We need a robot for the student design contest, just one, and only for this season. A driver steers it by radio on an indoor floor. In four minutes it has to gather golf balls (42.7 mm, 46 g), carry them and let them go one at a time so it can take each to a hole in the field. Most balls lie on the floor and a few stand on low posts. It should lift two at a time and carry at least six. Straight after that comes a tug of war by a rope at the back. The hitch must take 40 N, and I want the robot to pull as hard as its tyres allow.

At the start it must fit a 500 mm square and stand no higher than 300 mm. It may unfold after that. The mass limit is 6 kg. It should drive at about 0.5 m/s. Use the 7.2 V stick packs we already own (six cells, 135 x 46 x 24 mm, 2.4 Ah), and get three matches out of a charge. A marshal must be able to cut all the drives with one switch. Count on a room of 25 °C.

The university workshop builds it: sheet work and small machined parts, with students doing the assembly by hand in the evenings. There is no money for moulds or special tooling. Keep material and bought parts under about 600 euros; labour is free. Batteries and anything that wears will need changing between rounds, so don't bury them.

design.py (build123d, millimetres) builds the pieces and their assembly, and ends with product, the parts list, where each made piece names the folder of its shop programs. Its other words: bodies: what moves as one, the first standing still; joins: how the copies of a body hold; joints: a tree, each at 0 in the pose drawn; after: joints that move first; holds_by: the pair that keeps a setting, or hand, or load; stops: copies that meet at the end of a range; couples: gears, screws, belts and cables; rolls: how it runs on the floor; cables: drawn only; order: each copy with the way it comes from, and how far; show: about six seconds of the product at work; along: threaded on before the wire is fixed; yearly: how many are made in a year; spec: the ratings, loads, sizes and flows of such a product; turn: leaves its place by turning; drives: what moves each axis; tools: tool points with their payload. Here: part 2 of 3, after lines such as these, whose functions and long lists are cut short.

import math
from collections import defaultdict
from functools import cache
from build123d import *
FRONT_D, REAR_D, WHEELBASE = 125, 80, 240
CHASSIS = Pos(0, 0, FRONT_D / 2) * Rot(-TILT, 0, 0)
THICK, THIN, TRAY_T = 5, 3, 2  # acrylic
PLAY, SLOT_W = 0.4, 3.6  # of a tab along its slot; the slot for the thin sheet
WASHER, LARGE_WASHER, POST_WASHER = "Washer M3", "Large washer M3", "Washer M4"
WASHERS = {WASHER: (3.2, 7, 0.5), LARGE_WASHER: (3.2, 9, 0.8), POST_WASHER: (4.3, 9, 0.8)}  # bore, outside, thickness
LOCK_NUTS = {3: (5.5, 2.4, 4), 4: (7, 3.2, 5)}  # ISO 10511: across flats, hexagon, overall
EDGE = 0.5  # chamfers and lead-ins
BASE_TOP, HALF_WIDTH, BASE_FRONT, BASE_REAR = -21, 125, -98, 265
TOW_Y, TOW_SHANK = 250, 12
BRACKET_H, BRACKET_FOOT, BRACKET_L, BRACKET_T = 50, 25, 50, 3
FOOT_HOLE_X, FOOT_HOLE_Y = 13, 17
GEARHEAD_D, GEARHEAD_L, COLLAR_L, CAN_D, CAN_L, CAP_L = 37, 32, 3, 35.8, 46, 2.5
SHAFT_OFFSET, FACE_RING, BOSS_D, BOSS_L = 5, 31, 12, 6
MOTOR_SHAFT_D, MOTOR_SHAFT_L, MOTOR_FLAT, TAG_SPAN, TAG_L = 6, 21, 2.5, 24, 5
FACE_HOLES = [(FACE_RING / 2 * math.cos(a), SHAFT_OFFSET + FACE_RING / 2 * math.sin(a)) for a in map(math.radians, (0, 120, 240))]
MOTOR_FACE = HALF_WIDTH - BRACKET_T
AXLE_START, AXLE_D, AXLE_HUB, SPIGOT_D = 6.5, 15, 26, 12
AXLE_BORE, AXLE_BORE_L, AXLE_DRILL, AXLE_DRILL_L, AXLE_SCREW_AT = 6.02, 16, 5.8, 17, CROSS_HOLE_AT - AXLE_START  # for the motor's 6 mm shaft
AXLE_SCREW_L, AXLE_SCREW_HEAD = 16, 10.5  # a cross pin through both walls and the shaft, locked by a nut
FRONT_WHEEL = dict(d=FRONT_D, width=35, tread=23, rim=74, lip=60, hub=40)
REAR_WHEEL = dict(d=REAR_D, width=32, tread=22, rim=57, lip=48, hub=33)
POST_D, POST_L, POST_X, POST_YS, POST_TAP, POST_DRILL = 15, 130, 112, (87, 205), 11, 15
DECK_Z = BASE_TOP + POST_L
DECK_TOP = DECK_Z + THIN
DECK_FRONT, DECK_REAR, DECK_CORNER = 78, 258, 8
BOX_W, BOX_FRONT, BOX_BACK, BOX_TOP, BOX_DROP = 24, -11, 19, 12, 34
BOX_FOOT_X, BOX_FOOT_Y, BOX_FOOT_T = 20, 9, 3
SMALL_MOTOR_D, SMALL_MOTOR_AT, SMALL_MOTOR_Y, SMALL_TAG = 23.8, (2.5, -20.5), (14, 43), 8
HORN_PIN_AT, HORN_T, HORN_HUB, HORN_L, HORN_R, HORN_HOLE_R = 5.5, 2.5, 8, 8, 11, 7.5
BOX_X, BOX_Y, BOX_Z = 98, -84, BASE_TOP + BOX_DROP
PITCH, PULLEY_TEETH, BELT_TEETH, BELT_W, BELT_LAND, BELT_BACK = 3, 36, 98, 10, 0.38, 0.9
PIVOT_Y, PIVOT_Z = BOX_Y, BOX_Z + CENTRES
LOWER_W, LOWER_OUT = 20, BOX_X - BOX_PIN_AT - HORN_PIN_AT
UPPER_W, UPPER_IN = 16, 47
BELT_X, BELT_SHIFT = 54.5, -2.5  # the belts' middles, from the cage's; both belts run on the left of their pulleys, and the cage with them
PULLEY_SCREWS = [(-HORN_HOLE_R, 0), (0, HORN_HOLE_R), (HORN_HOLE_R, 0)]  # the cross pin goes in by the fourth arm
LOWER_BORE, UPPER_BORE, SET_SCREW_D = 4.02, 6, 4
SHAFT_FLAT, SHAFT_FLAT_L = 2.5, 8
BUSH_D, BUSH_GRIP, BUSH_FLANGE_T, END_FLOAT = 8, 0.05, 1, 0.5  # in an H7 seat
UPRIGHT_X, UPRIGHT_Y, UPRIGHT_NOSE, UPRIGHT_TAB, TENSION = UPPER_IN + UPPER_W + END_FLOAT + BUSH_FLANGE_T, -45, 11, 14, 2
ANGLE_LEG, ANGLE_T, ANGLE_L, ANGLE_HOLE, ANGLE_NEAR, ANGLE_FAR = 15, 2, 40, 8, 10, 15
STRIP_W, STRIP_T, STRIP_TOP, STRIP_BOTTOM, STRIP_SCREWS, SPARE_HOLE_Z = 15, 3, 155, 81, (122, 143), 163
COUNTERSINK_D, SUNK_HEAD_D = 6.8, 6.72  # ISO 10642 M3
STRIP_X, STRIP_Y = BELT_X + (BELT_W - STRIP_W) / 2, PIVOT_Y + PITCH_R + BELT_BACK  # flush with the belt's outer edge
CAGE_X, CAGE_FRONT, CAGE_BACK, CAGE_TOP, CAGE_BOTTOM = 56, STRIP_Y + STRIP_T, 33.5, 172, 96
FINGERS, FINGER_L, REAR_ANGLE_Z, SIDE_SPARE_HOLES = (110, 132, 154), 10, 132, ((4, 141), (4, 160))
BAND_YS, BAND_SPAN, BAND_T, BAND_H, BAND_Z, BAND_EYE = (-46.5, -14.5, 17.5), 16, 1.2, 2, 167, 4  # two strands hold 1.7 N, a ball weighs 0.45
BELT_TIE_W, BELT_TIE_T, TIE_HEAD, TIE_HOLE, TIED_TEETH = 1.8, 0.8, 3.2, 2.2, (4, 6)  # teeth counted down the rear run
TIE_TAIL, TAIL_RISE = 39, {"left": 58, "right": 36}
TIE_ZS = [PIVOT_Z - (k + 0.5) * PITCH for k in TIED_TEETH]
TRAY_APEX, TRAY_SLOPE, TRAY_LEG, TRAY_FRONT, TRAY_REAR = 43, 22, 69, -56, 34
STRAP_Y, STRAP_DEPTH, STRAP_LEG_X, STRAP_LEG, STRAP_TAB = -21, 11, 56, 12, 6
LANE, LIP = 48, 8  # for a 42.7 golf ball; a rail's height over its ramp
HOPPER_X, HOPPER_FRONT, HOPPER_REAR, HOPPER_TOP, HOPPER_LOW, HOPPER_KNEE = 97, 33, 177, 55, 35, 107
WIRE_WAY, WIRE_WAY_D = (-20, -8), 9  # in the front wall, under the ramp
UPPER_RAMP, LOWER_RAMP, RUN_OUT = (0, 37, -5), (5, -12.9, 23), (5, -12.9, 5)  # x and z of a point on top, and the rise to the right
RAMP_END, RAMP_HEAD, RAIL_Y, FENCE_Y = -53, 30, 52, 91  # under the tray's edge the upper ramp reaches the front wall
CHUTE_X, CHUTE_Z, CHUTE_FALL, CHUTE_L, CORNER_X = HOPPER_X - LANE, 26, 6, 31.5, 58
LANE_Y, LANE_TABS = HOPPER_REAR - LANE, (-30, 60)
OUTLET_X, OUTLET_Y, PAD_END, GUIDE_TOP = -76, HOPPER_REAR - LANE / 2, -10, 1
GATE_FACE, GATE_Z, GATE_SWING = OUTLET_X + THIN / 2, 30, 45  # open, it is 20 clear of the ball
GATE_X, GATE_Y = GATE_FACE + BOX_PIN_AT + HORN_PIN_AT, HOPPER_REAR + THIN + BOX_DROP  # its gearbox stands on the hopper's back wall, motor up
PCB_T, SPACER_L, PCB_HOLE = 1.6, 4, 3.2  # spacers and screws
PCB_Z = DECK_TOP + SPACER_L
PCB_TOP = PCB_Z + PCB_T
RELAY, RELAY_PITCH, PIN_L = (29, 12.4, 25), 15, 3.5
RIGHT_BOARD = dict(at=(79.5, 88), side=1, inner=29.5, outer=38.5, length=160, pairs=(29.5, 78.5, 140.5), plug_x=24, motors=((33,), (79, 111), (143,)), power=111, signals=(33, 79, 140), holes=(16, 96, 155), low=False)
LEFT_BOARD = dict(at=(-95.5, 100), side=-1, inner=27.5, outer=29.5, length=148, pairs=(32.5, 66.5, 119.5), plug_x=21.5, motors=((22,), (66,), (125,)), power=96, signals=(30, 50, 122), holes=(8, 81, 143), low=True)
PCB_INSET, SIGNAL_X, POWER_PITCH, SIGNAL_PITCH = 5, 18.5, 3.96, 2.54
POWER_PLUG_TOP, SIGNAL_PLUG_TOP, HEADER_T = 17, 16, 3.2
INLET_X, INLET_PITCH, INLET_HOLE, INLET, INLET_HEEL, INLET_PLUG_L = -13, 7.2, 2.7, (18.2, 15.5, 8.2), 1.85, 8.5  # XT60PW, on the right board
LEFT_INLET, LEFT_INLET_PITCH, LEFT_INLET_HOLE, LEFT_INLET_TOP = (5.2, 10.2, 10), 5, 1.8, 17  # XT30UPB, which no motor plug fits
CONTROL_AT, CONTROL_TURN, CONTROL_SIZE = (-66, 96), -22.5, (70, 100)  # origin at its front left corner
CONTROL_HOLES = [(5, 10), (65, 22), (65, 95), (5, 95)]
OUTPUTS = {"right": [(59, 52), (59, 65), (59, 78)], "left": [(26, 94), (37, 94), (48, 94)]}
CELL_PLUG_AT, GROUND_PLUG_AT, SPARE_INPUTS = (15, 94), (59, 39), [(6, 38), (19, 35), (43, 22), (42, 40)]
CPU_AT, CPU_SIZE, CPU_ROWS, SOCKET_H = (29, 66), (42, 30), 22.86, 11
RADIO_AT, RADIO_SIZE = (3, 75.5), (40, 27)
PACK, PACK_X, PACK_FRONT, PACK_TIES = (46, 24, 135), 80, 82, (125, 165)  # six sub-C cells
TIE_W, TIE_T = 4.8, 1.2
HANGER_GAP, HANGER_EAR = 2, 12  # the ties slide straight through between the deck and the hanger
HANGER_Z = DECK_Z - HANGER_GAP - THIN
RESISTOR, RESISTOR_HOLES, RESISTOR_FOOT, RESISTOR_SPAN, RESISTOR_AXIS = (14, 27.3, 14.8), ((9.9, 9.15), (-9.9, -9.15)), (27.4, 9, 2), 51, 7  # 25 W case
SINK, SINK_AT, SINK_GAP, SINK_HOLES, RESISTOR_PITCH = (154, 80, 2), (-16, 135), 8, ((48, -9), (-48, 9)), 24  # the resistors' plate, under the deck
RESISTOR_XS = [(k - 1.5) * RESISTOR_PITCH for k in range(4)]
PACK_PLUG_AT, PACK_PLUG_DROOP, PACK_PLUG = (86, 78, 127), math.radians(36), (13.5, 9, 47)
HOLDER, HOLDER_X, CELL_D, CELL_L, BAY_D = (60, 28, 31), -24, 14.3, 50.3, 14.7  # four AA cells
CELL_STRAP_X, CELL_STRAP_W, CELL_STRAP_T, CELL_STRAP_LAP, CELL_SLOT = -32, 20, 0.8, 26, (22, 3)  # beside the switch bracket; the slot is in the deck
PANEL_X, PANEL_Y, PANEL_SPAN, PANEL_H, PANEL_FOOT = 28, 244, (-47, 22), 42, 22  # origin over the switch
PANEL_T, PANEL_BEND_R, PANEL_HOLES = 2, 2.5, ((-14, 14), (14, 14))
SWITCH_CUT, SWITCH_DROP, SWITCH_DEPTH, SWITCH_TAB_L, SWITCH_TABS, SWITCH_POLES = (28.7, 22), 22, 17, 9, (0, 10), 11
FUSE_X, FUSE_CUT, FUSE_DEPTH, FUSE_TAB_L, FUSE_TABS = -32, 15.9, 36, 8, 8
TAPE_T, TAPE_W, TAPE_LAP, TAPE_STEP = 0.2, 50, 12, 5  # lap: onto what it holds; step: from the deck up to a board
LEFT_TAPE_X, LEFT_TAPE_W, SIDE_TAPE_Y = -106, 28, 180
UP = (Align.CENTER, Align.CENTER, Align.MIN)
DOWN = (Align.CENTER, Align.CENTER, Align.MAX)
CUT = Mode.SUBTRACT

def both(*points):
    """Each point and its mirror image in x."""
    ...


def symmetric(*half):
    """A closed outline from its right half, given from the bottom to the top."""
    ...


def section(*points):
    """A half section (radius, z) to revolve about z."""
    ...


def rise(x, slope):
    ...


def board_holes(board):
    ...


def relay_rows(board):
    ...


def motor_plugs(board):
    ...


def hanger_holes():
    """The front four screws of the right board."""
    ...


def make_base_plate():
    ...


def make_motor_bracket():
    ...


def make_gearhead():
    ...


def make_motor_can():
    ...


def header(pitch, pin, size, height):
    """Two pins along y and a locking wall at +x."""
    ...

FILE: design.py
def plug(pitch, pin, size, top):
    with BuildPart() as part:
        with Locations((0, 0, HEADER_T)):
            Box(*size, top - HEADER_T, align=UP)
        with Locations(*[(0, s * pitch / 2, 0) for s in (-1, 1)]):
            Box(pin, pin, top - 4, align=UP, mode=CUT)
            with Locations((0, 0, top)):
                Box(0.75 * pitch, 0.75 * pitch, 2, align=DOWN, mode=CUT)
        with Locations((size[0] / 2 + 0.5, 0, top - 1)):  # keying rib
            Box(1, size[1] - 2, 3.5, align=DOWN)
    return part.part


POWER_WAY, SIGNAL_WAY = (POWER_PITCH, 1.1, (5.6, 8.2)), (SIGNAL_PITCH, 0.6, (4.8, 5.8))


def make_power_header():
    with BuildPart() as part:
        add(header(*POWER_WAY, 11))
        with Locations((0, -POWER_PITCH / 2), (0, POWER_PITCH / 2)):
            Box(POWER_WAY[1], POWER_WAY[1], PIN_L, align=DOWN)
    return part.part


def make_power_plug():
    with BuildPart() as part:
        add(plug(*POWER_WAY, POWER_PLUG_TOP))
        with Locations((POWER_WAY[2][0] / 2, 0, POWER_PLUG_TOP - 4.5)):  # the latch lever, outside the header's wall
            Box(2, 4, 1.5, align=(Align.MIN, Align.CENTER, Align.MIN))
            with Locations((1.4, 0, -1)):
                Box(1.2, 4, 10, align=(Align.MIN, Align.CENTER, Align.CENTER))
    return part.part


def inlet_mouth(play):
    """The keyed section of the XT60 pair, in (y, z)."""
    w, h = INLET[1] / 2 - 1 - play, INLET[2] / 2 - 1 - play
    with BuildSketch() as mouth:
        Polygon((2 - w, -h), (w, -h), (w, h), (2 - w, h), (-w, h - 2), (-w, 2 - h), align=None)
    return Pos(0, INLET[2] / 2) * mouth.sketch


def make_inlet_header():
    """Origin between its pins; the mouth faces -x."""
    with BuildPart() as part:
        with Locations((INLET_HEEL, 0)):
            Box(*INLET, align=(Align.MAX, Align.CENTER, Align.MIN))
        with BuildSketch(Plane.YZ.offset(INLET_HEEL - INLET[0])):
            add(inlet_mouth(0))
        extrude(amount=7.5, mode=CUT)
        with Locations(*[(0, s * INLET_PITCH / 2) for s in (-1, 1)]):
            Cylinder(INLET_HOLE / 2 - 0.15, PIN_L, align=DOWN)
    return part.part


def make_inlet_plug():
    mouth = INLET_HEEL - INLET[0]
    with BuildPart() as part:
        with BuildSketch(Plane.YZ.offset(mouth)):
            add(inlet_mouth(0.02))
        extrude(amount=7)
        with Locations((mouth, 0)):
            Box(INLET_PLUG_L, *INLET[1:], align=(Align.MAX, Align.CENTER, Align.MIN))
        with Locations(*[(mouth - INLET_PLUG_L, s * INLET_PITCH / 2, INLET[2] / 2) for s in (-1, 1)]):  # solder cups
            Cylinder(2.2, 6, rotation=(0, 90, 0), mode=CUT)
    return part.part


def left_inlet_section(inset):
    """The keyed section of the XT30 pair; the bevelled end is minus."""
    w, l = LEFT_INLET[0] / 2 - inset, LEFT_INLET[1] / 2 - inset
    with BuildSketch() as outline:
        Polygon(*symmetric((w, -l), (w, l - 1.3), (w - 1.3, l)), align=None)
    return outline.sketch


def make_left_inlet_header():
    with BuildPart() as part:
        extrude(left_inlet_section(0), amount=LEFT_INLET[2])
        with BuildSketch(Plane.XY.offset(LEFT_INLET[2])):
            add(left_inlet_section(0.6))
        extrude(amount=-5.5, mode=CUT)
        with Locations(*[(0, s * LEFT_INLET_PITCH / 2) for s in (-1, 1)]):
            Cylinder(LEFT_INLET_HOLE / 2 - 0.15, PIN_L, align=DOWN)
    return part.part


def make_left_inlet_plug():
    with BuildPart() as part:
        for inset, amount in ((0.62, -5), (0, LEFT_INLET_TOP - LEFT_INLET[2])):
            with BuildSketch(Plane.XY.offset(LEFT_INLET[2])):
                add(left_inlet_section(inset))
            extrude(amount=amount)
        with Locations(*[(0, s * LEFT_INLET_PITCH / 2, LEFT_INLET_TOP) for s in (-1, 1)]):  # solder cups
            Cylinder(1.5, 2, align=DOWN, mode=CUT)
    return part.part


def make_resistor():
    width, length, height = RESISTOR
    with BuildPart() as resistor:
        Box(*RESISTOR, align=UP)
        with Locations(*[(s * width / 2, 0, z) for s in (-1, 1) for z in (6, 9, 12)], *[(x, 0, height) for x in (-3, 0, 3)]):  # cooling grooves
            Box(1.6, length, 1.6, mode=CUT)
        with BuildSketch():
            with Locations(*[(s * RESISTOR_FOOT[0] / 4, -s * (length - RESISTOR_FOOT[1]) / 2) for s in (-1, 1)]):
                Rectangle(RESISTOR_FOOT[0] / 2, RESISTOR_FOOT[1])
            with Locations(*[(u, -v) for u, v in RESISTOR_HOLES]):
                Circle(1.6, mode=CUT)
        extrude(amount=RESISTOR_FOOT[2])
        with Locations((0, 0, RESISTOR_AXIS)):
            Cylinder(1.2, RESISTOR_SPAN, rotation=(90, 0, 0))
    return resistor.part


def make_signal_header():
    return header(*SIGNAL_WAY, 11)


def make_signal_plug():
    return plug(*SIGNAL_WAY, SIGNAL_PLUG_TOP)


def make_cpu_sockets():
    with BuildPart() as sockets:
        with Locations((0, -CPU_ROWS / 2), (0, CPU_ROWS / 2)):
            Box(13 * SIGNAL_PITCH, 2 * SIGNAL_PITCH, SOCKET_H, align=UP)
        with Locations((0, 0, SOCKET_H)):  # the processor under the module
            Box(12, CPU_ROWS, 1.5, align=DOWN)
    return sockets.part


def make_cpu_module():
    with BuildPart() as module:
        with Locations((0, 0, SOCKET_H)):
            Box(*CPU_SIZE, PCB_T, align=UP)
        with BuildSketch(Plane.XY.offset(SOCKET_H + PCB_T)):
            with Locations((0, -CPU_ROWS / 2), (0, CPU_ROWS / 2)):
                with GridLocations(SIGNAL_PITCH, SIGNAL_PITCH, 13, 2):
                    Circle(0.7)
        extrude(amount=0.8)
    return module.part


def make_cpu_chips():
    with BuildPart() as chips:
        with BuildSketch(Plane.XY.offset(SOCKET_H + PCB_T)):
            with Locations((3, 0)):
                Rectangle(12, 12)
            with Locations((-7, 0)):
                Rectangle(9, 5)
        extrude(amount=1.5)
    return chips.part


def make_radio_carrier():
    with BuildPart() as carrier:
        Box(SIGNAL_PITCH, 4 * SIGNAL_PITCH, SOCKET_H, align=UP)
        with Locations((2.5 - RADIO_SIZE[0] / 2, 0, SOCKET_H)):
            Box(*RADIO_SIZE, PCB_T, align=UP)
        with Locations((6 - RADIO_SIZE[0], 2 - RADIO_SIZE[1] / 2, SOCKET_H + PCB_T)):  # lamp
            Box(3, 2, 1.2, align=UP)
    return carrier.part


def make_radio_module():
    with BuildPart() as module:
        with Locations(*[(-18, s * 11, SOCKET_H + PCB_T) for s in (-1, 1)]):
            Box(20, 2, 5.5, align=UP)
        with BuildSketch(Plane.XY.offset(SOCKET_H + PCB_T + 5.5)):
            Polygon((-7, -12.2), (-7, 12.2), (-28.5, 12.2), (-34.5, 6), (-34.5, -6), (-28.5, -12.2), align=None)
        extrude(amount=1.2)
    return module.part


def make_pack():
    with BuildPart() as pack:
        with BuildSketch(Plane.XZ):
            SlotOverall(*PACK[:2])
        extrude(amount=-PACK[2])
        fillet(pack.edges().group_by(Axis.Y)[0] + pack.edges().group_by(Axis.Y)[-1], 2.5)
        with BuildSketch(Plane.XZ):  # dished end cap
            SlotOverall(PACK[0] - 10, PACK[1] - 10)
        extrude(amount=-1, mode=CUT)
    return pack.part


def make_pack_tie():
    w, r = PACK[0], PACK[1] / 2
    with BuildPart() as tie:
        with BuildSketch(Plane.XZ):
            for grow, mode in ((TIE_T, Mode.ADD), (0, CUT)):
                SlotOverall(w + 2 * grow, 2 * (r + grow), mode=mode)
                Rectangle(w + 2 * grow, r + THIN + grow, align=(Align.CENTER, Align.MIN), mode=mode)
        extrude(amount=TIE_W / 2, both=True)
        with Locations((0, 0, -r - TIE_T)):
            Box(7, TIE_W + 3, 4.5, align=DOWN)
    return tie.part


def make_belt_tie(tail_rise=None):
    """Round the belt and the strip, its head behind the strip; origin in the middle of the belt's back."""
    depth, middle = BELT_LAND + BELT_BACK + STRIP_T, (STRIP_T - BELT_LAND - BELT_BACK) / 2
    with BuildPart() as tie:
        with BuildSketch():
            with Locations((0, middle)):
                RectangleRounded(BELT_W + 2 * BELT_TIE_T, depth + 2 * BELT_TIE_T, BELT_TIE_T)
                Rectangle(BELT_W, depth, mode=CUT)
        extrude(amount=BELT_TIE_W / 2, both=True)
        with Locations((0, STRIP_T + TIE_HEAD / 2 + 0.5, 0)):
            Box(TIE_HEAD, TIE_HEAD + 1, TIE_HEAD)
        if tail_rise:
            with Locations(Location((0, STRIP_T + TIE_HEAD + 0.7, 0), (0, 90 - tail_rise, 0))):
                Box(BELT_TIE_W, BELT_TIE_T, TIE_TAIL, align=UP)
    return tie.part


def make_pack_plug():
    w, t, length = PACK_PLUG
    with BuildPart() as pair:
        Box(w, t, 0.55 * length, align=UP)
        Box(w - 1.5, t - 1.5, length, align=UP)
        fillet(pair.edges().filter_by(Axis.Z), 1.2)
        with Locations((0, t / 2, 0.45 * length)):  # latch
            Box(4, 3, 16)
        with Locations(*[(s * 3, 0, z) for s in (-1, 1) for z in (0, length)]):
            Cylinder(2.2, 8, mode=CUT)
    return pair.part


CELL_SPOTS = [(sy * (HOLDER[1] - CELL_D) / 2, HOLDER[2] / 2 + sz * (CELL_D / 2 + 0.5)) for sy in (-1, 1) for sz in (-1, 1)]


def make_cell_holder():
    length, depth, height = HOLDER
    with BuildPart() as holder:
        with BuildSketch(Plane.YZ):
            with Locations((0, height / 2)):
                RectangleRounded(depth + 2, height, 3)
        extrude(amount=length / 2, both=True)
        with BuildSketch(Plane.YZ):
            with Locations(*[(y + math.copysign(0.7, y), z) for y, z in CELL_SPOTS]):
                Circle(BAY_D / 2)
            with Locations(*[(math.copysign(depth / 2, y), z) for y, z in CELL_SPOTS]):
                Rectangle(CELL_D - 4, CELL_D - 1)
        extrude(amount=CELL_L / 2, both=True, mode=CUT)
    return holder.part


def make_cell():
    with BuildPart() as cell:
        Cylinder(CELL_D / 2, CELL_L - 1.2, align=UP)
        chamfer(cell.edges().filter_by(GeomType.CIRCLE), 0.4)
        Cylinder(2.55, CELL_L, align=UP)
    return cell.part


def tape(width, *path):
    """A strip of tape that lies on the left of a path in the xy plane; it is stuck on by hand, and "wound" in the order"""
    ways = [(Vector(b) - Vector(a)).normalized() for a, b in zip(path, path[1:])]
    lefts = [Vector(-w.Y, w.X) for w in (ways[0], *ways, ways[-1])]
    outer = [Vector(p) + (a + b) * (TAPE_T / (1 + a.dot(b))) for p, a, b in zip(path, lefts, lefts[1:])]
    with BuildPart() as strip:
        with BuildSketch():
            Polygon(*path, *[(p.X, p.Y) for p in reversed(outer)], align=None)
        extrude(amount=width)
    return strip.part


def make_cell_strap():
    """Round the cell holder and the deck, lapped on top; origin on the deck, under the holder's middle."""
    depth, height = HOLDER[1] + 2, HOLDER[2] + THIN
    with BuildPart() as strap:
        with BuildSketch(Plane.YZ):
            with Locations((0, height / 2 - THIN)):
                RectangleRounded(depth + 2 * CELL_STRAP_T, height + 2 * CELL_STRAP_T, CELL_STRAP_T)
                Rectangle(depth, height, mode=CUT)
            with Locations((0, HOLDER[2] + 1.5 * CELL_STRAP_T)):
                Rectangle(CELL_STRAP_LAP, CELL_STRAP_T)
        extrude(amount=CELL_STRAP_W / 2, both=True)
    return strap.part


def make_front_tape():
    edge = RIGHT_BOARD["at"][1]
    return tape(TAPE_W, (DECK_FRONT, DECK_Z), (DECK_FRONT, DECK_TOP), (edge - TAPE_STEP, DECK_TOP), (edge, PCB_TOP), (edge + TAPE_LAP, PCB_TOP))


def make_left_tape():
    edge = LEFT_BOARD["at"][1]
    return tape(LEFT_TAPE_W, (edge - TAPE_LAP, DECK_TOP), (edge - TAPE_STEP, DECK_TOP), (edge, PCB_TOP), (edge + TAPE_LAP, PCB_TOP))


def make_side_tape():
    edge = RIGHT_BOARD["at"][0] + RIGHT_BOARD["outer"]
    return tape(TAPE_W, (edge - 0.75 * TAPE_LAP, PCB_TOP), (edge, PCB_TOP), (edge + TAPE_STEP, DECK_TOP), (HALF_WIDTH, DECK_TOP), (HALF_WIDTH, DECK_Z))


def make_switch_housing():
    cut_l, cut_w = SWITCH_CUT[0] - 0.2, SWITCH_CUT[1]
    with BuildPart() as housing:
        Box(31, 25, 2.2, align=UP)
        fillet(housing.edges().filter_by(Axis.Z), 1)
        Box(cut_l - 0.3, cut_w - 0.3, SWITCH_DEPTH, align=DOWN)
        with BuildSketch(Plane.XZ):  # snap wedges
            end = cut_l / 2 - 0.2
            Polygon((end, -PANEL_T + 0.4), (end + 0.85, -PANEL_T - 0.4), (end, -11), align=None)
            mirror(about=Plane.YZ)
        extrude(amount=4.8, both=True)
        with Locations((0, 0, -5.6)):
            Box(cut_l - 2.3, cut_w - 1.7, 10, align=UP, mode=CUT)
        with Locations((0, 0, 1.1)):
            Cylinder(0.65, cut_w - 0.8, rotation=(90, 0, 0), mode=CUT)
        with Locations(*[(x, s * SWITCH_POLES / 2, -SWITCH_DEPTH) for x in SWITCH_TABS for s in (-1, 1)]):
            Box(0.8, 6.3, SWITCH_TAB_L, align=DOWN)
    return housing.part


def make_switch_rocker():
    r = SWITCH_CUT[0] / 2 - 1.4
    with BuildPart() as rocker:
        with BuildSketch(Plane(Location((0, 0, 1.1), (0, -8, 0)) * Rot(90, 0, 0))):
            Circle(r)
            Polygon((0, 1.4), (-r, 1.4 + rise(r, 8)), (-r, -2), (r, -2), (r, 1.4 + rise(r, 8)), align=None, mode=Mode.INTERSECT)
        extrude(amount=SWITCH_CUT[1] / 2 - 1, both=True)
        with Locations((0, 0, 1.1)):
            Cylinder(0.6, SWITCH_CUT[1] - 0.9, rotation=(90, 0, 0))
    return rocker.part


def make_fuse_holder():
    body = FUSE_CUT - 0.4
    with BuildPart() as holder:
        Box(18.5, 18.5, 2.5, align=UP)
        Box(14, 14, 6, align=UP)  # the cap, which draws the fuse out
        fillet(holder.edges().filter_by(Axis.Z), 1)
        Box(body, body, 12, align=DOWN)
        Cylinder(6.5, FUSE_DEPTH, align=DOWN)
        with BuildSketch(Plane.XZ):  # snap wedges
            Polygon((body / 2, -PANEL_T + 0.2), (body / 2 + 0.8, -PANEL_T - 0.4), (body / 2, -11), align=None)
            mirror(about=Plane.YZ)
        extrude(amount=3, both=True)
        with Locations(*[(s * FUSE_TABS / 2, 0, -FUSE_DEPTH) for s in (-1, 1)]):
            Box(0.8, 6.3, FUSE_TAB_L, align=DOWN)
    return holder.part


# ---------------------------------------------------------------- bought: fasteners

def make_pan_screw(length):
    d, head, height = 3, 5.6, 2.4
    with BuildPart() as screw:
        revolve(section((0, -length), (0.38 * d, -length), (d / 2, 0.12 * d - length), (d / 2, 0), (head / 2, 0), (head / 2, 0.45 * height), (0.43 * head, 0.78 * height), (0.29 * head, height), (0, height)), Axis.Z)
        with Locations((0, 0, height)):
            for turn in (0, 90):
                Box(d, 0.22 * d, 0.6 * height, rotation=(0, 0, turn), align=DOWN, mode=CUT)
    return screw.part


def hexagon(d, flats, height):
    corner = flats / math.sqrt(3) + 0.01
    bevel = 0.6 * (corner - flats / 2) + 0.05
    with BuildPart() as nut:
        revolve(section((d / 2, 0), (0.49 * flats, 0), (corner, bevel), (corner, height - bevel), (0.49 * flats, height), (d / 2, height)), Axis.Z)
        with BuildSketch():
            RegularPolygon(flats / 2, 6, major_radius=False)
        extrude(amount=height, mode=Mode.INTERSECT)
    return nut.part


def make_cap_screw(length):
    with BuildPart() as screw:  # M3
        revolve(section((0, -length), (1.15, -length), (1.5, 0.36 - length), (1.5, 0), (2.75, 0), (2.75, 2.7), (2.45, 3), (0, 3)), Axis.Z)
        with BuildSketch(Plane.XY.offset(3)):
            RegularPolygon(1.25, 6, major_radius=False)
        extrude(amount=-1.65, mode=CUT)
    return screw.part


def make_countersunk_screw():
    with BuildPart() as screw:  # M3 x 12
        revolve(section((0, -12), (1.2, -12), (1.5, -11.7), (1.5, 1.5 - SUNK_HEAD_D / 2), (SUNK_HEAD_D / 2, 0), (0, 0)), Axis.Z)
        with BuildSketch():
            RegularPolygon(1, 6, major_radius=False)
        extrude(amount=-1.3, mode=CUT)
    return screw.part


def make_button_screw():
    with BuildPart() as screw:  # M4 x 12
        revolve(section((0, -12), (1.55, -12), (2, -11.52), (2, 0), (3.8, 0), (3.8, 0.33), (3.45, 0.88), (1.55, 2.2), (0, 2.2)), Axis.Z)
        with BuildSketch(Plane.XY.offset(2.2)):
            RegularPolygon(1.25, 6, major_radius=False)
        extrude(amount=-1.3, mode=CUT)
    return screw.part


def make_jam_nut():
    return hexagon(3, *LOCK_NUTS[3][:2])


def make_wheel_nut():
    return hexagon(SPIGOT_D, 18, 10.8)


def make_lock_nut(d):
    flats, height, overall = LOCK_NUTS[d]
    with BuildPart() as nut:
        add(hexagon(d, flats, height))
        revolve(section((d / 2, height), (0.47 * flats, height), (0.47 * flats, overall - 0.4), (0.4 * flats, overall), (d / 2, overall)), Axis.Z)
    return nut.part


def make_set_screw():
    with BuildPart() as screw:
        Cylinder(SET_SCREW_D / 2, 10, align=DOWN)
        chamfer(screw.edges().filter_by(GeomType.CIRCLE).sort_by(Axis.Z)[0], 0.45)
        with BuildSketch():
            RegularPolygon(1, 6, major_radius=False)
        extrude(amount=-2.5, mode=CUT)
    return screw.part


def make_ring(bore, outside, length):
    with BuildPart() as ring:
        Cylinder(outside / 2, length, align=UP)
        Cylinder(bore / 2, length, align=UP, mode=CUT)
    return ring.part


def make_spring_pin(d, length):
    """As fitted; free, it is a tenth or more wider."""
    with BuildPart() as pin:
        Cylinder(d / 2, length, align=DOWN)
        chamfer(pin.edges().filter_by(GeomType.CIRCLE), 0.1 * d)
        Cylinder(0.3 * d, length, align=DOWN, mode=CUT)
        with Locations((0, -d / 2)):
            Box(0.12 * d, d, length, align=DOWN, mode=CUT)
    return pin.part


def make_bush():
    with BuildPart() as bush:
        revolve(section((3, -THICK), (BUSH_D / 2 - 0.3, -THICK), ((BUSH_D + BUSH_GRIP) / 2, EDGE - THICK), ((BUSH_D + BUSH_GRIP) / 2, 0), (6, 0), (6, BUSH_FLANGE_T), (3.3, BUSH_FLANGE_T), (3, BUSH_FLANGE_T - 0.3)), Axis.Z)
    return bush.part


def make_tow_eye():
    with BuildPart() as eye:
        Cylinder(2, TOW_SHANK, align=DOWN)
        Cylinder(5.5, 3.5, align=UP)
        with Locations((0, 0, 11)):
            Torus(7.5, 2, rotation=(90, 0, 0))
    return eye.part


# ---------------------------------------------------------------- where each copy sits, in the order of assembly

X, Y, Z = Vector(1, 0, 0), Vector(0, 1, 0), Vector(0, 0, 1)
SPOTS, BODIES, JOINS, ORDER = defaultdict(list), defaultdict(list), [], []


def frame(origin, z=Z, x=X):
    return Plane(origin, x_dir=x, z_dir=z).location


def lengthwise(x):
    """For a plate drawn in (y, z), from x to the right."""
    return frame((x, 0, 0), X, Y)


def crosswise(y, x=0, z=0):
    """For a plate drawn in (x, z), from y to the front."""
    return frame((x, y, z), -Y, X)


def axis_of(place, local=Z):
    return (place * Pos(local)).position - place.position


def point(p):
    return [round(v, 3) for v in (CHASSIS * Pos(p)).position]


def way(v):
    return [round(c, 6) for c in axis_of(CHASSIS, Vector(v).normalized())]


def copy(name, place, body="chassis"):
    SPOTS[name].append(CHASSIS * place)
    BODIES[body].append(f"{name}-{len(SPOTS[name])}")
    return BODIES[body][-1]


def put(steps, copies, source=None, travel=40, **more):
    """One step of the assembly; source is the way that the copies come from."""
    steps.append({"put": [copies] if isinstance(copies, str) else copies, **({"from": way(source), "travel": travel} if source else {}), **more})
    return copies


def moves(*legs):
    """A way in of several straight moves, from the place outward."""
    return [[v * far for v in way(source)] for source, far in legs]


def group(steps, name):
    steps.append({"group": name, "steps": []})
    return steps[-1]["steps"]


def screw(steps, size, places, body="chassis", travel=None):
    """All that go into tapped holes are locked with a varnish that doesn't craze acrylic; so are the wheel nuts."""
    return put(steps, [copy(f"Screw {size}", p, body) for p in places], axis_of(places[0]), travel or int(size.split("x")[1]) + 3)


def washers(steps, name, places, body="chassis", room=6):
    """Gives the places on top of them."""
    if not name:
        return places
    put(steps, [copy(name, p, body) for p in places], axis_of(places[0]), room)
    return [p * Pos(0, 0, WASHERS[name][2]) for p in places]


def socket_screw(steps, name, washer, places, body="chassis"):
    """Where only a hexagon key has room."""
    put(steps, [copy(name, p, body) for p in washers(steps, washer, places, body)], axis_of(places[0]), int(name.split("x")[-1]) + 3)


def lock_nuts(steps, places, grip, body="chassis", room=10, washer=None):
    seats = washers(steps, washer, [p * Pos(0, 0, -grip) * Rot(180, 0, 0) for p in places], body, room)
    put(steps, [copy("Lock nut M3", p, body) for p in seats], axis_of(seats[0]), room)


def bolt(steps, places, grip, body="chassis", room=10, head=None, nut=None, travel=None):
    """M3 screws whose heads seat at the places, long enough to pass through their lock nuts; head, nut: the washer under each."""
    least = grip + sum(WASHERS[name][2] for name in (head, nut) if name) + LOCK_NUTS[3][2] + 0.5
    screw(steps, f"M3x{next(n for n in (10, 12, 14, 20, 30) if n >= least)}", washers(steps, head, places, body), body, travel)
    lock_nuts(steps, places, grip, body, room, nut)


def cement(piece, *others):
    """Gap-filling acrylic cement, or a tape's own glue."""
    JOINS.extend([piece, other, "glue"] for other in others)
    return piece


def from_below(*points):
    return [frame((x, y, BASE_TOP - THICK), -Z) for x, y in points]


SIDES = {"left": -1, "right": 1}
base = put(ORDER, copy("Base plate", Pos(0, 0, BASE_TOP - THICK)))

# Drive motors on their brackets
MOTORS = {}
for end, y in (("Front", 0), ("Rear", WHEELBASE)):
    for side, s in SIDES.items():
        put(ORDER, copy("Motor bracket", frame((s * HALF_WIDTH, y, BASE_TOP), Z, -s * X)), Z)
        bolt(ORDER, from_below(*[(s * (HALF_WIDTH - FOOT_HOLE_X), y + t * FOOT_HOLE_Y) for t in (-1, 1)]), THICK + BRACKET_T, head=LARGE_WASHER)
        joint, face = f"{end.lower()} {side} wheel", frame((s * MOTOR_FACE, y, 0), s * X, s * Y)
        hub = face * Rot(0, 0, {"front left": 60, "front right": 55, "rear left": 90, "rear right": 110}[joint[:-6]])
        unit = [copy(f"{end} {part}", face) for part in ("gearhead", "motor can", "motor cap")] + [copy(f"{end} motor shaft", hub, joint)]
        put(ORDER, unit, path=moves((-s * X, 25), (Z, 60)))
        screw(ORDER, "M3x6", [face * Pos(u, v, BRACKET_T) for u, v in FACE_HOLES])
        MOTORS[joint] = dict(end=end, face=face, hub=hub, by=[unit[0], unit[3]])


def corner(steps, name, origin, near, far, body, source=None):
    """An angle with its leg of the near holes along near, and its other leg along far."""
    return put(steps, copy(name, frame(origin, near.cross(far), near), body), source or far, 20)


def ramp_place(x, z, slope):
    return Pos(x, 0, z) * Rot(0, -slope, 0) * Pos(0, 0, -THIN)


# Hopper, outlet, tray, the uprights' feet and the tow eye
steps = group(ORDER, "lower lane")
hopper_back = cement(put(steps, copy("Hopper back", crosswise(HOPPER_REAR + THIN))), base)
floors = [cement(put(steps, copy(name, ramp_place(*at)), -Y, 10), hopper_back) for name, at in (("Lower ramp", LOWER_RAMP), ("Run out", RUN_OUT))]
lane_front = cement(put(steps, copy("Lane wall", crosswise(LANE_Y)), -Y, 10), base, *floors)
put(ORDER, "@lower lane", Z, 90)
cement(put(ORDER, copy("Outlet end", lengthwise(OUTLET_X - LANE / 2 - THIN)), -X, 30), base, hopper_back, lane_front)
steps = group(ORDER, "upper lane")
upper_ramp = put(steps, copy("Upper ramp", ramp_place(*UPPER_RAMP)))
front_rail = cement(put(steps, copy("Front rail", crosswise(RAIL_Y)), -Y, 30), upper_ramp)
rear_rail = cement(put(steps, copy("Rear rail", crosswise(FENCE_Y + THIN)), Y, 10), base, upper_ramp)
hopper_front = cement(put(steps, copy("Hopper front", crosswise(HOPPER_FRONT)), -Y, 10), base, upper_ramp)
cement(put(steps, copy("Hopper end", lengthwise(RAMP_END - THIN)), -X, 60), hopper_front, rear_rail)
put(ORDER, "@upper lane", Z, 100)
steps = group(ORDER, "turn")
hopper_side = cement(put(steps, copy("Hopper side", lengthwise(HOPPER_X))), base, hopper_front, front_rail, rear_rail, lane_front, hopper_back)
chute = cement(put(steps, copy("Chute", Pos(0, FENCE_Y + THIN + PLAY, CHUTE_Z) * Rot(-CHUTE_FALL, 0, 0) * Pos(0, 0, -THIN)), -X, 10), hopper_side)
cement(put(steps, copy("Chute rail", lengthwise(CHUTE_X - THIN)), -X, 10), chute, rear_rail)
put(ORDER, "@turn", Z, 100)
strap = cement(put(ORDER, copy("Tray strap", crosswise(STRAP_Y)), Z, 70), base)
tray = cement(put(ORDER, copy("Tray", Pos(0, TRAY_FRONT, TRAY_APEX)), Z, 50), strap, hopper_front)
for s in SIDES.values():
    corner(ORDER, "Corner angle", (s * (UPRIGHT_X + THICK), UPRIGHT_Y, BASE_TOP), Z, s * X, "chassis", Z)
    bolt(ORDER, from_below(*[(s * (UPRIGHT_X + THICK + ANGLE_HOLE), UPRIGHT_Y + k * ANGLE_FAR) for k in (-1, 1)]), THICK + ANGLE_T, room=30, head=LARGE_WASHER)
put(ORDER, copy("Tow eye", frame((0, TOW_Y, BASE_TOP), Z, Y)), Z, 60)
put(ORDER, copy("Lock nut M4", *washers(ORDER, POST_WASHER, from_below((0, TOW_Y)))), -Z, 10)


def gearbox(steps, place, body, source=None):
    """The kit as one unit; its output turns with the body."""
    unit = [copy(f"Gearbox {part}", place) for part in ("case", "motor", "crown gear", "idler gear", "screw")] + [copy(f"Gearbox {part}", place, body) for part in ("stage gear", "final gear", "shaft")]
    put(steps, unit, source, 60)
    return dict(place=place, by=[unit[0], unit[-1]])


def pin_arm(steps, place, arm, box, body):
    pin = put(steps, copy("Cross pin", place * Pos(0, 0, HORN_PIN_AT) * Rot(90, 0, 0) * Pos(0, 0, HORN_HUB / 2), body), axis_of(place, -Y), 14)
    JOINS.extend([[pin, arm, "press"], [pin, box["by"][1], "press"]])


def feet(box):
    return [box["place"] * Pos(x, y, BOX_FOOT_T - BOX_DROP) for x, y in both((BOX_FOOT_X, BOX_FOOT_Y))]


# Ball gate
flap, horn = group(ORDER, "gate flap"), frame((GATE_FACE, GATE_Y, GATE_Z), X, Y)
gate = put(flap, copy("Gate", horn * Pos(0, 0, -THIN), "gate"))
gate_arm = put(flap, copy("Cross arm", horn, "gate"), X, 15)
bolt(flap, [horn * frame((x, y, -THIN), -Z) for x, y in both((HORN_HOLE_R, 0))], HORN_T + THIN, "gate", head=WASHER)
gate_drive = group(ORDER, "gate drive")
BOXES = {"gate": gearbox(gate_drive, frame((GATE_X, GATE_Y, GATE_Z), Y, -X), "gate")}
put(gate_drive, "@gate flap", -X, 25)
pin_arm(gate_drive, horn, gate_arm, BOXES["gate"], "gate")
put(ORDER, "@gate drive", Z, 100)
bolt(ORDER, feet(BOXES["gate"]), THIN + BOX_FOOT_T, nut=LARGE_WASHER, travel=90)

# Upper shaft, uprights and belts. Only four clamp screws hold this tower: slackened, it slides to set the belts; without them it lifts out, and the uprights and belts slip off.
tower, UPPER, BELTS = group(ORDER, "tower"), {}, {}
put(tower, copy("Cage shaft", frame((0, PIVOT_Y, PIVOT_Z), X, -Z), "upper shaft"))

for side, s in SIDES.items():
    seat = frame((s * UPPER_IN, PIVOT_Y, PIVOT_Z), s * X, -Z)
    UPPER[side] = put(tower, copy("Upper pulley", seat, "upper shaft"), s * X, 40)
    put(tower, copy("Set screw M4x10", seat * Pos(SHAFT_FLAT + 10, 0, UPPER_W / 2) * Rot(0, 90, 0), "upper shaft"), -Z, 20)
    BELTS[side] = put(tower, copy("Belt", frame((BELT_SHIFT + s * BELT_X - BELT_W / 2, PIVOT_Y, PIVOT_Z), X, -Z)), s * X, 45)
    steps = group(tower, f"{side} upright")
    upright = put(steps, copy("Upright", lengthwise(s * (UPRIGHT_X + THICK / 2) - THICK / 2)))
    JOINS.append([put(steps, copy("Bush", frame((s * UPRIGHT_X, PIVOT_Y, PIVOT_Z), -s * X, Y)), -s * X, 10), upright, "press"])
    put(tower, f"@{side} upright", s * X, 30)
put(ORDER, "@tower", Z, 120)
for s in SIDES.values():
    clamps = [frame((s * UPRIGHT_X, UPRIGHT_Y + k * ANGLE_NEAR, BASE_TOP + ANGLE_HOLE), -s * X, Z) for k in (-1, 1)]
    socket_screw(ORDER, "Cap screw M3x14", LARGE_WASHER, clamps)
    lock_nuts(ORDER, clamps, THICK + ANGLE_T)

# Cage gearboxes and lower pulleys
LOWER = {}
for side, s in SIDES.items():
    body = f"{side} pulley"
    BOXES[body] = gearbox(ORDER, Pos(s * BOX_X, BOX_Y, BOX_Z), body, s * X)
    bolt(ORDER, feet(BOXES[body]), THICK + BOX_FOOT_T, nut=LARGE_WASHER)
    steps, seat = group(ORDER, body), frame((s * LOWER_OUT, BOX_Y, BOX_Z), s * X, -s * Z)
    LOWER[side] = put(steps, copy("Lower pulley", seat * Pos(0, 0, -LOWER_W), body))
    arm = put(steps, copy("Cross arm", seat, body), s * X, 15)
    bolt(steps, [seat * frame((x, y, -LOWER_W), -Z, Vector(-y, x, 0)) for x, y in PULLEY_SCREWS], HORN_T + LOWER_W, body)
    put(ORDER, f"@{body}", -s * X, 35)
    pin_arm(ORDER, seat, arm, BOXES[body], body)

# Cage, tied to the belts
CAGE, cage_back, cage, STRIPS, TIES, cage_sides = Pos(BELT_SHIFT, 0), group(ORDER, "cage back"), group(ORDER, "cage"), {}, {}, []
put(cage_back, copy("Cage back", CAGE * crosswise(CAGE_BACK), "cage"))
cage_front = put(cage, copy("Cage front", CAGE * crosswise(CAGE_FRONT + THIN), "cage"))
for side, s in SIDES.items():
    corner(cage_back, "Rear corner angle", (BELT_SHIFT + s * CAGE_X, CAGE_BACK - THIN, REAR_ANGLE_Z), -s * X, -Y, "cage")
    bolt(cage_back, [CAGE * frame((s * (CAGE_X - ANGLE_HOLE), CAGE_BACK, REAR_ANGLE_Z + k * ANGLE_NEAR), Y, Z) for k in (-1, 1)], THIN + ANGLE_T, "cage")
    STRIPS[side] = put(cage, copy(f"{side.title()} cage strip", CAGE * crosswise(CAGE_FRONT, s * STRIP_X), "cage"), -Y, 10)
    sunk = (COUNTERSINK_D - SUNK_HEAD_D) / 2
    seats = [CAGE * frame((s * STRIP_X, STRIP_Y + sunk, z), -Y, Z) for z in STRIP_SCREWS]
    put(cage, [copy("Countersunk screw M3x12", p, "cage") for p in seats], -Y, 15)
    lock_nuts(cage, seats, STRIP_T + THIN - sunk, "cage")
for s in SIDES.values():
    cage_sides.append(cement(put(cage, copy("Cage side", CAGE * lengthwise(s * (CAGE_X + THIN / 2) - THIN / 2), "cage"), s * X, 20), cage_front))
put(cage, "@cage back", Y, 30)
for s in SIDES.values():
    bolt(cage, [CAGE * frame((s * (CAGE_X + THIN), CAGE_BACK - THIN - ANGLE_HOLE, REAR_ANGLE_Z + k * ANGLE_FAR), s * X, Z) for k in (-1, 1)], THIN + ANGLE_T, "cage")
for y in BAND_YS:
    band = put(cage, copy("Rubber band", CAGE * Pos(0, y, BAND_Z), "cage"), in_place="wound")
    JOINS.extend([band, side, "tie"] for side in cage_sides)  # stretched and hooked over a tongue of each wall
put(ORDER, "@cage", path=moves((Y, 4), (Z, 80)))
for side, s in SIDES.items():
    TIES[side] = [put(ORDER, copy(name, CAGE * Pos(s * BELT_X, STRIP_Y, z), "cage"), in_place="tied") for name, z in zip((f"{side.title()} belt tie", "Trimmed belt tie"), TIE_ZS)]
    JOINS.extend([tie, STRIPS[side], "tie"] for tie in TIES[side])


def connector(steps, pcb, kind, place, plugged=True):
    """A header soldered to the board; gives the place."""
    pair = [copy(f"{kind} header", place)] + ([copy(f"{kind} plug", place)] if plugged else [])
    put(steps, pair, Z, 30)
    JOINS.append([pair[0], pcb, "solder"])
    return place


def spacers(steps, length, places, source=Z, travel=40):
    put(steps, [copy(f"Spacer {length}", p * Pos(0, 0, -length)) for p in places], source, travel)


def mount(steps, name, place, holes, side=0):
    """A board on its spacers; gives the seats of its screws."""
    spacers(steps, SPACER_L, [place * Pos(x, y) for x, y in holes])
    put(steps, f"@{name}", path=moves((Z, 4), *([(side * X, 25)] if side else []), (Z, 70)))
    return [place * Pos(x, y, PCB_T) for x, y in holes]


def screw_board(steps, seats, more=0):
    bolt(steps, seats, PCB_T + SPACER_L + THIN + more, room=35, nut=LARGE_WASHER)


# Controller
PLUGS, PCBS = {}, {}
CONTROL = Pos(*CONTROL_AT, PCB_Z) * Rot(0, 0, CONTROL_TURN)
steps, top = group(ORDER, "controller"), CONTROL * Pos(0, 0, PCB_T)
pcb = put(steps, copy("Controller board", CONTROL))
for names, at in ((("Processor sockets", "Processor module", "Processor chips"), CPU_AT), (("Radio carrier", "Radio module"), RADIO_AT)):
    JOINS.append([put(steps, [copy(name, top * Pos(*at)) for name in names], Z, 30)[0], pcb, "solder"])
for side, spots in OUTPUTS.items():
    for k, at in enumerate(spots):
        PLUGS[side, "out", k] = connector(steps, pcb, "Signal", top * Pos(*at) * Rot(0, 0, 0 if side == "right" else -90))
PLUGS["cells"] = connector(steps, pcb, "Signal", top * Pos(*CELL_PLUG_AT) * Rot(0, 0, -90))
PLUGS["ground"] = connector(steps, pcb, "Signal", top * Pos(*GROUND_PLUG_AT))
for at in SPARE_INPUTS:
    connector(steps, pcb, "Signal", top * Pos(*at) * Rot(0, 0, 90), plugged=False)

# A series resistor for each wheel motor, on a plate that takes their heat
SINK_PLACE = Pos(*SINK_AT, DECK_Z - SINK_GAP - SINK[2])
steps, RESISTORS = group(ORDER, "resistors"), {}
put(steps, copy("Resistor plate", SINK_PLACE))
for joint, x in zip(("front left wheel", "rear left wheel", "rear right wheel", "front right wheel"), RESISTOR_XS):
    RESISTORS[joint] = SINK_PLACE * frame((x, 0, 0), -Z)
    put(steps, copy("Series resistor", RESISTORS[joint]), -Z, 10)
bolt(steps, [SINK_PLACE * frame((x + u, v, -RESISTOR_FOOT[2]), -Z) for x in RESISTOR_XS for u, v in RESISTOR_HOLES], RESISTOR_FOOT[2] + SINK[2])

# Deck with the switch, the fuse, the controller and then the resistors, whose plate covers its nuts, on four posts
steps = group(ORDER, "deck")
deck = put(steps, copy("Deck", Pos(0, 0, DECK_Z)))
panel = put(steps, copy("Switch bracket", crosswise(PANEL_Y, PANEL_X, DECK_Z)), -Z, 10)
bolt(steps, [Pos(PANEL_X + x, PANEL_Y - y, DECK_TOP) for x, y in PANEL_HOLES], THIN + PANEL_T, room=50, head=LARGE_WASHER)
SWITCH = frame((PANEL_X, PANEL_Y, DECK_Z - SWITCH_DROP), Y, X)
switch = put(steps, [copy("Main switch", SWITCH), copy("Switch rocker", SWITCH, "rocker")], Y, 35)
fuse = put(steps, copy("Fuse holder", SWITCH * Pos(FUSE_X, 0)), Y, 50)
JOINS.extend([unit, panel, "snap"] for unit in (switch[0], fuse))
screw_board(steps, mount(steps, "controller", CONTROL, CONTROL_HOLES))
seats = [Pos(SINK_AT[0] + x, SINK_AT[1] + y, DECK_TOP) for x, y in SINK_HOLES]
spacers(steps, SINK_GAP, [p * Pos(0, 0, -THIN) for p in seats], -Z, 10)
put(steps, "@resistors", -Z, 20)
bolt(steps, seats, THIN + SINK_GAP + SINK[2], room=25, head=LARGE_WASHER)
POSTS = both(*[(POST_X, y) for y in POST_YS])
put(ORDER, [copy("Deck post", Pos(x, y, BASE_TOP)) for x, y in POSTS], Z, 90)
socket_screw(ORDER, "Button screw M4x12", POST_WASHER, from_below(*POSTS))
put(ORDER, "@deck", Z, 120)
socket_screw(ORDER, "Button screw M4x12", POST_WASHER, [Pos(x, y, DECK_TOP) for x, y in POSTS])

# Relay boards
for side, board in (("left", LEFT_BOARD), ("right", RIGHT_BOARD)):
    name, s, place = f"{side.title()} relay board", board["side"], Pos(*board["at"], PCB_Z)
    steps, top = group(ORDER, name), place * Pos(0, 0, PCB_T)
    pcb = PCBS[side] = put(steps, copy(name, place))
    JOINS.extend([relay, pcb, "solder"] for relay in put(steps, [copy("Relay", top * frame((0, y, 0), Z, s * X)) for y in relay_rows(board)], Z, 30))
    edge = top * frame((s * board["plug_x"], 0, 0), Z, s * X)  # the latches face outward, to the fingers
    for k, y in enumerate(motor_plugs(board)):
        PLUGS[side, k] = connector(steps, pcb, "Power", Pos(0, y) * edge)
    if board["low"]:
        PLUGS[side, "power"] = connector(steps, pcb, "Left inlet", Pos(0, board["power"]) * edge)
    else:
        PLUGS[side, "power"] = connector(steps, pcb, "Inlet", top * Pos(INLET_X, board["power"]))
    for k, y in enumerate(board["signals"]):
        PLUGS[side, "in", k] = connector(steps, pcb, "Angled signal", top * frame((-s * (SIGNAL_X - HEADER_T / 2), y, 3.6), -s * X, -Z))
    seats = mount(ORDER, name, place, board_holes(board), s)
    long = [p for p in seats if any(math.dist(tuple(p.position)[:2], at) < 0.1 for at in hanger_holes())]
    screw_board(ORDER, [p for p in seats if p not in long])
    if long:
        spacers(ORDER, HANGER_GAP, [Pos(x, y, DECK_Z) for x, y in hanger_holes()], -Z, 10)
        hanger = put(ORDER, copy("Pack hanger", Pos(0, 0, HANGER_Z)), path=moves((-Z, 10), (X, 100)))
        screw_board(ORDER, long, HANGER_GAP + THIN)

# Drive pack, logic cells, tape and the pack's plug
PACK_AT = Pos(PACK_X, PACK_FRONT, HANGER_Z - PACK[1] / 2)
pack = put(ORDER, copy("Drive pack", PACK_AT), Y, 190)
for y in PACK_TIES:
    tie = put(ORDER, copy("Pack tie", Pos(PACK_X, y, HANGER_Z - PACK[1] / 2)), in_place="tied")
    JOINS.extend([[tie, pack, "tie"], [tie, hanger, "tie"]])
HOLDER_AT = Pos(HOLDER_X, DECK_REAR - HOLDER[1] / 2 - 1, DECK_TOP)
steps = group(ORDER, "cells")
holder = put(steps, copy("Cell holder", HOLDER_AT))
for y, z in CELL_SPOTS:
    s = math.copysign(1, y * (z - HOLDER[2] / 2))
    JOINS.append([put(steps, copy("AA cell", HOLDER_AT * frame((-s * CELL_L / 2, y + math.copysign(0.7, y), z), s * X, Y)), math.copysign(1, y) * Y, 20), holder, "snap"])
put(ORDER, "@cells", Z, 50)
cell_strap = put(ORDER, copy("Cell strap", HOLDER_AT * Pos(CELL_STRAP_X - HOLDER_X, 0)), in_place="tied")
JOINS.extend([[cell_strap, holder, "tie"], [cell_strap, deck, "tie"]])
cement(put(ORDER, copy("Front tape", lengthwise(RIGHT_BOARD["at"][0] - RIGHT_BOARD["inner"])), in_place="wound"), PCBS["right"], deck)
cement(put(ORDER, copy("Side tape", crosswise(SIDE_TAPE_Y)), in_place="wound"), PCBS["right"], deck)
cement(put(ORDER, copy("Left tape", lengthwise(LEFT_TAPE_X)), in_place="wound"), PCBS["left"], deck)
PACK_PLUG_PLACE = frame(PACK_PLUG_AT, (0, -math.cos(PACK_PLUG_DROOP), -math.sin(PACK_PLUG_DROOP)), X)
put(ORDER, copy("Pack plug", PACK_PLUG_PLACE), Z, 90)

# Axles and wheels
for joint, motor in MOTORS.items():
    end, start, out = motor["end"], motor["hub"] * Pos(0, 0, AXLE_START), axis_of(motor["hub"])
    wheel = FRONT_WHEEL if end == "Front" else REAR_WHEEL
    steps = group(ORDER, joint)
    spindle = put(steps, copy(f"{end} axle", start, joint))
    centre, motor["tyre"] = put(steps, [copy(f"{end} {part}", start * Pos(0, 0, AXLE_HUB), joint) for part in ("wheel centre", "tyre")], out, 60)
    JOINS.append([centre, spindle, "press"])  # on the knurl
    put(steps, copy("Nut M12", start * Pos(0, 0, AXLE_HUB + wheel["hub"]), joint), out, 15)
    put(ORDER, f"@{joint}", out, 25)
    cross = start * Pos(0, 0, AXLE_SCREW_AT) * Rot(0, 90, 0)
    put(ORDER, copy("Nut M3", cross * Pos(0, 0, AXLE_D / 2), joint), axis_of(cross), 10)
    screw(ORDER, f"M3x{AXLE_SCREW_L}", [cross * Pos(0, 0, AXLE_SCREW_HEAD)], joint)

# ---------------------------------------------------------------- harness

POWER_WIRE, THIN_WIRE = 2.6, 1.2  # 1.25 square mm in PVC for 105 C, and 0.2 square mm
RED, BLACK, GREEN, WHITE = "#c8141e plastic", "black plastic", "#8fcfa0 plastic", "white plastic"
CABLES = []


def lead(colour, d, start, route, end):
    """A wire between two terminals; the z of each terminal points out along the wire."""
    spots = [start.position, *map(Vector, route), end.position]
    ways = [axis_of(start), *[(b - a).normalized() + (c - b).normalized() for a, b, c in zip(spots, spots[1:], spots[2:])], -axis_of(end)]
    CABLES.append({"d": d, "finish": colour, "through": [["chassis", point(p), way(w)] for p, w in zip(spots, ways)]})


def beside(route, step):
    return [Vector(p) + Vector(step) for p in route]


def pair(starts, route, step, ends, tails=((), ()), heads=((), ()), colours=(RED, BLACK), d=POWER_WIRE):
    """Two wires side by side; heads and tails are the first and last points of each, where they part."""
    for k in (0, 1):
        lead(colours[k], d, starts[k], [*heads[k], *beside(route, Vector(step) * (k - 0.5)), *tails[k]], ends[k])


def poles(place, first, top):
    """The two mouths of a plug, by the numbers of their pads; first: where pad 1 lies."""
    return [place * Pos(0, y, top - 1) for y in (first, -first)]


def power(*key):
    return poles(PLUGS[key], POWER_PITCH / 2, POWER_PLUG_TOP)


def signal(key):
    return poles(PLUGS[key], -SIGNAL_PITCH / 2, SIGNAL_PLUG_TOP)


def motor_tags(joint):
    tail = GEARHEAD_L + COLLAR_L + CAN_L + CAP_L + TAG_L
    return sorted((MOTORS[joint]["face"] * Pos(s * TAG_SPAN / 2, SHAFT_OFFSET, -tail) * Rot(180, 0, 0) for s in (-1, 1)), key=lambda p: p.position.Y)


def gearbox_tags(joint):
    return [BOXES[joint]["place"] * frame((SMALL_MOTOR_AT[0] + s * SMALL_TAG, SMALL_MOTOR_Y[1] + 3, SMALL_MOTOR_AT[1]), Y) for s in (-1, 1)]


def wheel_leads(joint, plug, arch, window, to_resistor, black, red, route, step, tails):
    """Both wires arch from the plug, and through the window if one is given; the red one goes by the resistor; they meet again for the rest of the route, clear of the balls."""
    rear, front = (RESISTORS[joint] * frame((0, s * RESISTOR_SPAN / 2, RESISTOR_AXIS), s * Y) for s in (-1, 1))
    (plus, minus), tags = power("right", plug), motor_tags(joint)
    lead(RED, POWER_WIRE, plus, [*beside([*arch, *window], (0, 1.5, 0)), *to_resistor], rear)
    lead(RED, POWER_WIRE, front, [*red, *beside(route, Vector(step) / -2), *tails[0]], tags[0])
    lead(BLACK, POWER_WIRE, minus, [*beside([*arch, *window], (0, -1.5, 0)), *black, *beside(route, Vector(step) / 2), *tails[1]], tags[1])


# Wheel motors
wheel_leads("front right wheel", 0, [(98, 122, 155), (74, 126, 166)], [], [(48, 146, 160), (32, 174, 140), (27, 187, 114), (23, 180, 97)],
            [(47, 126, 156), (39, 114, 141), (42, 90, 128), (48, 71, 111), (54, 62, 94)], [(25, 92, 92), (43, 72, 91)],
            [(63, 51, 86), (71, 36, 76), (69, 25, 60), (55, 24, 43), (37, 22, 32)], (2.2, 1.8, 0), ([(24, 11, 28), (17, -3, 19), (22, -11, 8)], [(23, 17, 22), (22, 13, 10)]))
wheel_leads("front left wheel", 1, [(98, 167, 152), (80, 170, 160), (48, 178, 152)], [(14, 187, 134), (1, 188, 114)], [(-9, 192, 100), (-34, 190, 96), (-50, 175, 93)],
            [(-8, 185, 101), (-29, 181, 96), (-41, 163, 86), (-44, 138, 80), (-52, 112, 77)], [(-52, 98, 85)],
            [(-57, 100, 62), (-62, 100, 34), (-66, 87, 8), (-57, 66, -6), (-33, 52, -8), (WIRE_WAY[0], 32, WIRE_WAY[1])], (-2.2, 0, -1.6), ([(-14, 10, -6), (-15, -5, 0), (-24, -12, 5)], [(-18.5, 22, -6), (-22, 14, 2)]))
wheel_leads("rear left wheel", 2, [(98, 199, 152), (78, 197, 161), (48, 193, 155)], [(20, 193, 138), (7, 193, 115)], [(0, 187, 97), (-16, 180, 92), (-26, 171, 92)],
            [(7, 192, 92), (6, 197, 70)], [(-29, 100, 88), (-31, 100, 77), (-30, 116, 73), (-18, 160, 72), (-3, 190, 66)],
            [(1, 210, 52), (-8, 227, 32)], (1.5, 2.6, 0), ([(-19, 227, 12)], [(-15, 245, 17)]))
wheel_leads("rear right wheel", 3, [(101, 232, 153), (83, 232, 166), (56, 223, 160)], [(27, 203, 144), (15, 192, 117)], [(9, 184, 96), (-1, 172, 92)],
            [(16, 188, 94), (16, 196, 70)], [(-5, 100, 88), (-7, 100, 77), (-5, 116, 73), (5, 160, 70), (11, 190, 64)],
            [(14, 210, 52), (15, 227, 32)], (1.5, 2.6, 0), ([(19, 227, 12)], [(16, 245, 17)]))
# Cage and gate motors
pair(power("left", 0), [(-115, 121, 159), (-109, 109, 180), (-109, 89, 178), (-107, 72, 157), (-103, 62, 133), (-100, 50, 104), (-102, 30, 66), (-102, 0, 44), (-98, -21, 27)], (-2.8, 0, 0),
     gearbox_tags("left pulley")[::-1], ([(-90, -25, 3)], [(-103, -25, 3)]))
pair(power("left", 1), [(-112, 165, 151), (-95, 162, 159), (-49, 140, 160), (8, 113, 157), (65, 88, 149), (98, 72, 141), (121, 60, 127), (133, 52, 98), (134, 47, 67), (128, 42, 35), (119, 37, 12), (106, 28, -5), (94, 18, -14), (91, -2, -17.5)], (2.6, 1.2, 0),
     gearbox_tags("right pulley"), ([(91, -20, -14)], [(97, -18, -14.5), (106, -28, -9)]))
pair(power("left", 2), [(-120, 217, 150), (-122, 188, 162), (-120, 160, 166), (-100, 128, 154), (-74, 98, 139), (-51, 73, 127), (-35, 66, 109), (-33, 76, 90), (-39, 96, 73), (-48, 128, 64), (-56, 158, 72)], (2.6, 1, 0),
     gearbox_tags("gate")[::-1], ([(-57, 176, 84), (-53, 189, 86)], [(-48, 176, 84), (-38, 189, 86)]))
# Supply: pack, plug, fuse, main switch, relay boards. Wires branch only at solder tags and at the switch's 6.3 push-on tabs.
PLUG_IN = [PACK_PLUG_PLACE * Pos(x, 0, PACK_PLUG[2] - 3) for x in (-3, 3)]
PLUG_OUT = [PACK_PLUG_PLACE * frame((x, 0, 3), -Z) for x in (-3, 3)]
(PLUS_OUT, MINUS_OUT), (PLUS_IN, MINUS_IN) = [[SWITCH * frame((x, s * SWITCH_POLES / 2, -SWITCH_DEPTH - SWITCH_TAB_L), -Z) for s in (1, -1)] for x in SWITCH_TABS]
FUSE_IN, FUSE_OUT = [SWITCH * frame((FUSE_X + s * FUSE_TABS / 2, 0, -FUSE_DEPTH - FUSE_TAB_L), -Z) for s in (-1, 1)]
pair([PACK_AT * frame((x, 1, -4), -Y) for x in (-3, 3)], [(81, 64, 86), (84, 48, 80), (85, 35, 83), (86, 33, 93)], (5, 0, 0), PLUG_IN)
FEED = [(76, 88, 133), (64, 85, 130), (60, 74, 121), (59, 69, 108), (55, 75, 96), (49, 100, 89), (47, 150, 86)]
FEEDS = {"right": [(27, 201, 104), (31, 199, 117)], "left": [(9, 201, 104), (3, 200, 119), (-14, 198, 131), (-45, 200, 139), (-80, 198, 147), (-108, 196, 147)]}
INLETS = {"right": [PLUGS["right", "power"] * frame((INLET_HEEL - INLET[0] - INLET_PLUG_L + 2, s * INLET_PITCH / 2, INLET[2] / 2), -X, Y) for s in (1, -1)], "left": poles(PLUGS["left", "power"], LEFT_INLET_PITCH / 2, LEFT_INLET_TOP)[::-1]}  # plus, on pad 2, and minus
lead(RED, POWER_WIRE, PLUG_OUT[0], [*FEED, (34, 170, 82), (4, 174, 80), (-8, 186, 85)], FUSE_IN)
lead(RED, POWER_WIRE, FUSE_OUT, [(3, 187, 84), (19, 179, 78), (35, 189, 79), (38, 205, 81)], PLUS_IN)
lead(BLACK, POWER_WIRE, PLUG_OUT[1], [*beside(FEED, (0, 0, 2.8))[:2], *beside(FEED, (-2.8, 0, 0))[2:], (40, 195, 92)], MINUS_IN)
for side, s in SIDES.items():
    plus, minus = INLETS[side]
    lead(RED, POWER_WIRE, PLUS_OUT, [(25 + 2 * s, 204, 86), *beside(FEEDS[side], (0, 1.5, 0))], plus)
    lead(BLACK, POWER_WIRE, MINUS_OUT, [(27 + 3 * s, 206, 95), *beside(FEEDS[side], (1.5 + 1.5 * s, -1.5, 0))], minus)
# Logic supply, its ground link and the six channels
pair([HOLDER_AT * frame((-HOLDER[0] / 2, y, HOLDER[2] - 8), -X, Y) for y in (-7, 7)], [(-64, 243, 146), (-80, 232, 170), (-88, 213, 166), (-85, 204, 149), (-62, 202, 136), (-34, 189, 146), (-19, 179, 146)], (1.3, 1.3, 0), signal("cells"), d=THIN_WIRE)
lead(BLACK, THIN_WIRE, signal("ground")[0], [(8, 113, 146), (18, 128, 142), (27, 148, 138), (34, 182, 131), (32, 191, 112), (32, 197, 97), (33, 208, 90)], MINUS_OUT)
SIGNAL_ROUTES = {
    "right": ([(13, 124, 147), (26, 124, 146), (34, 122, 129)], [(16, 146, 170), (30, 175, 186), (43, 190, 172), (35, 178, 146), (38, 168, 126)], [(11, 168, 174), (16, 205, 177), (34, 225, 154), (36, 228, 128)]),
    "left": ([(-16, 172, 155), (-48, 160, 167), (-68, 134, 156), (-56, 119, 140), (-49, 127, 127)], [(5, 184, 168), (-25, 190, 185), (-55, 175, 173), (-53, 154, 147), (-51, 150, 127)], [(9, 176, 149), (-15, 206, 141), (-44, 220, 123)])}
for side, step in (("right", (-0.9, 1, 0.6)), ("left", (0.6, 1.4, 0))):
    for k, route in enumerate(SIGNAL_ROUTES[side]):
        pair(signal((side, "out", k)), route, step, signal((side, "in", k)), colours=(GREEN, WHITE), d=THIN_WIRE)


def copies(name, piece):
    return [place * piece for place in SPOTS[name]]


if __name__ == "__main__":
    assembly = Compound(children=[
        *copies("Base plate", make_base_plate()),  # Base plate
        *copies("Motor bracket", make_motor_bracket()),  # Motor bracket
        *copies("Front gearhead", make_gearhead()),  # Front gearhead
        *copies("Front motor can", make_motor_can()),  # Front motor can
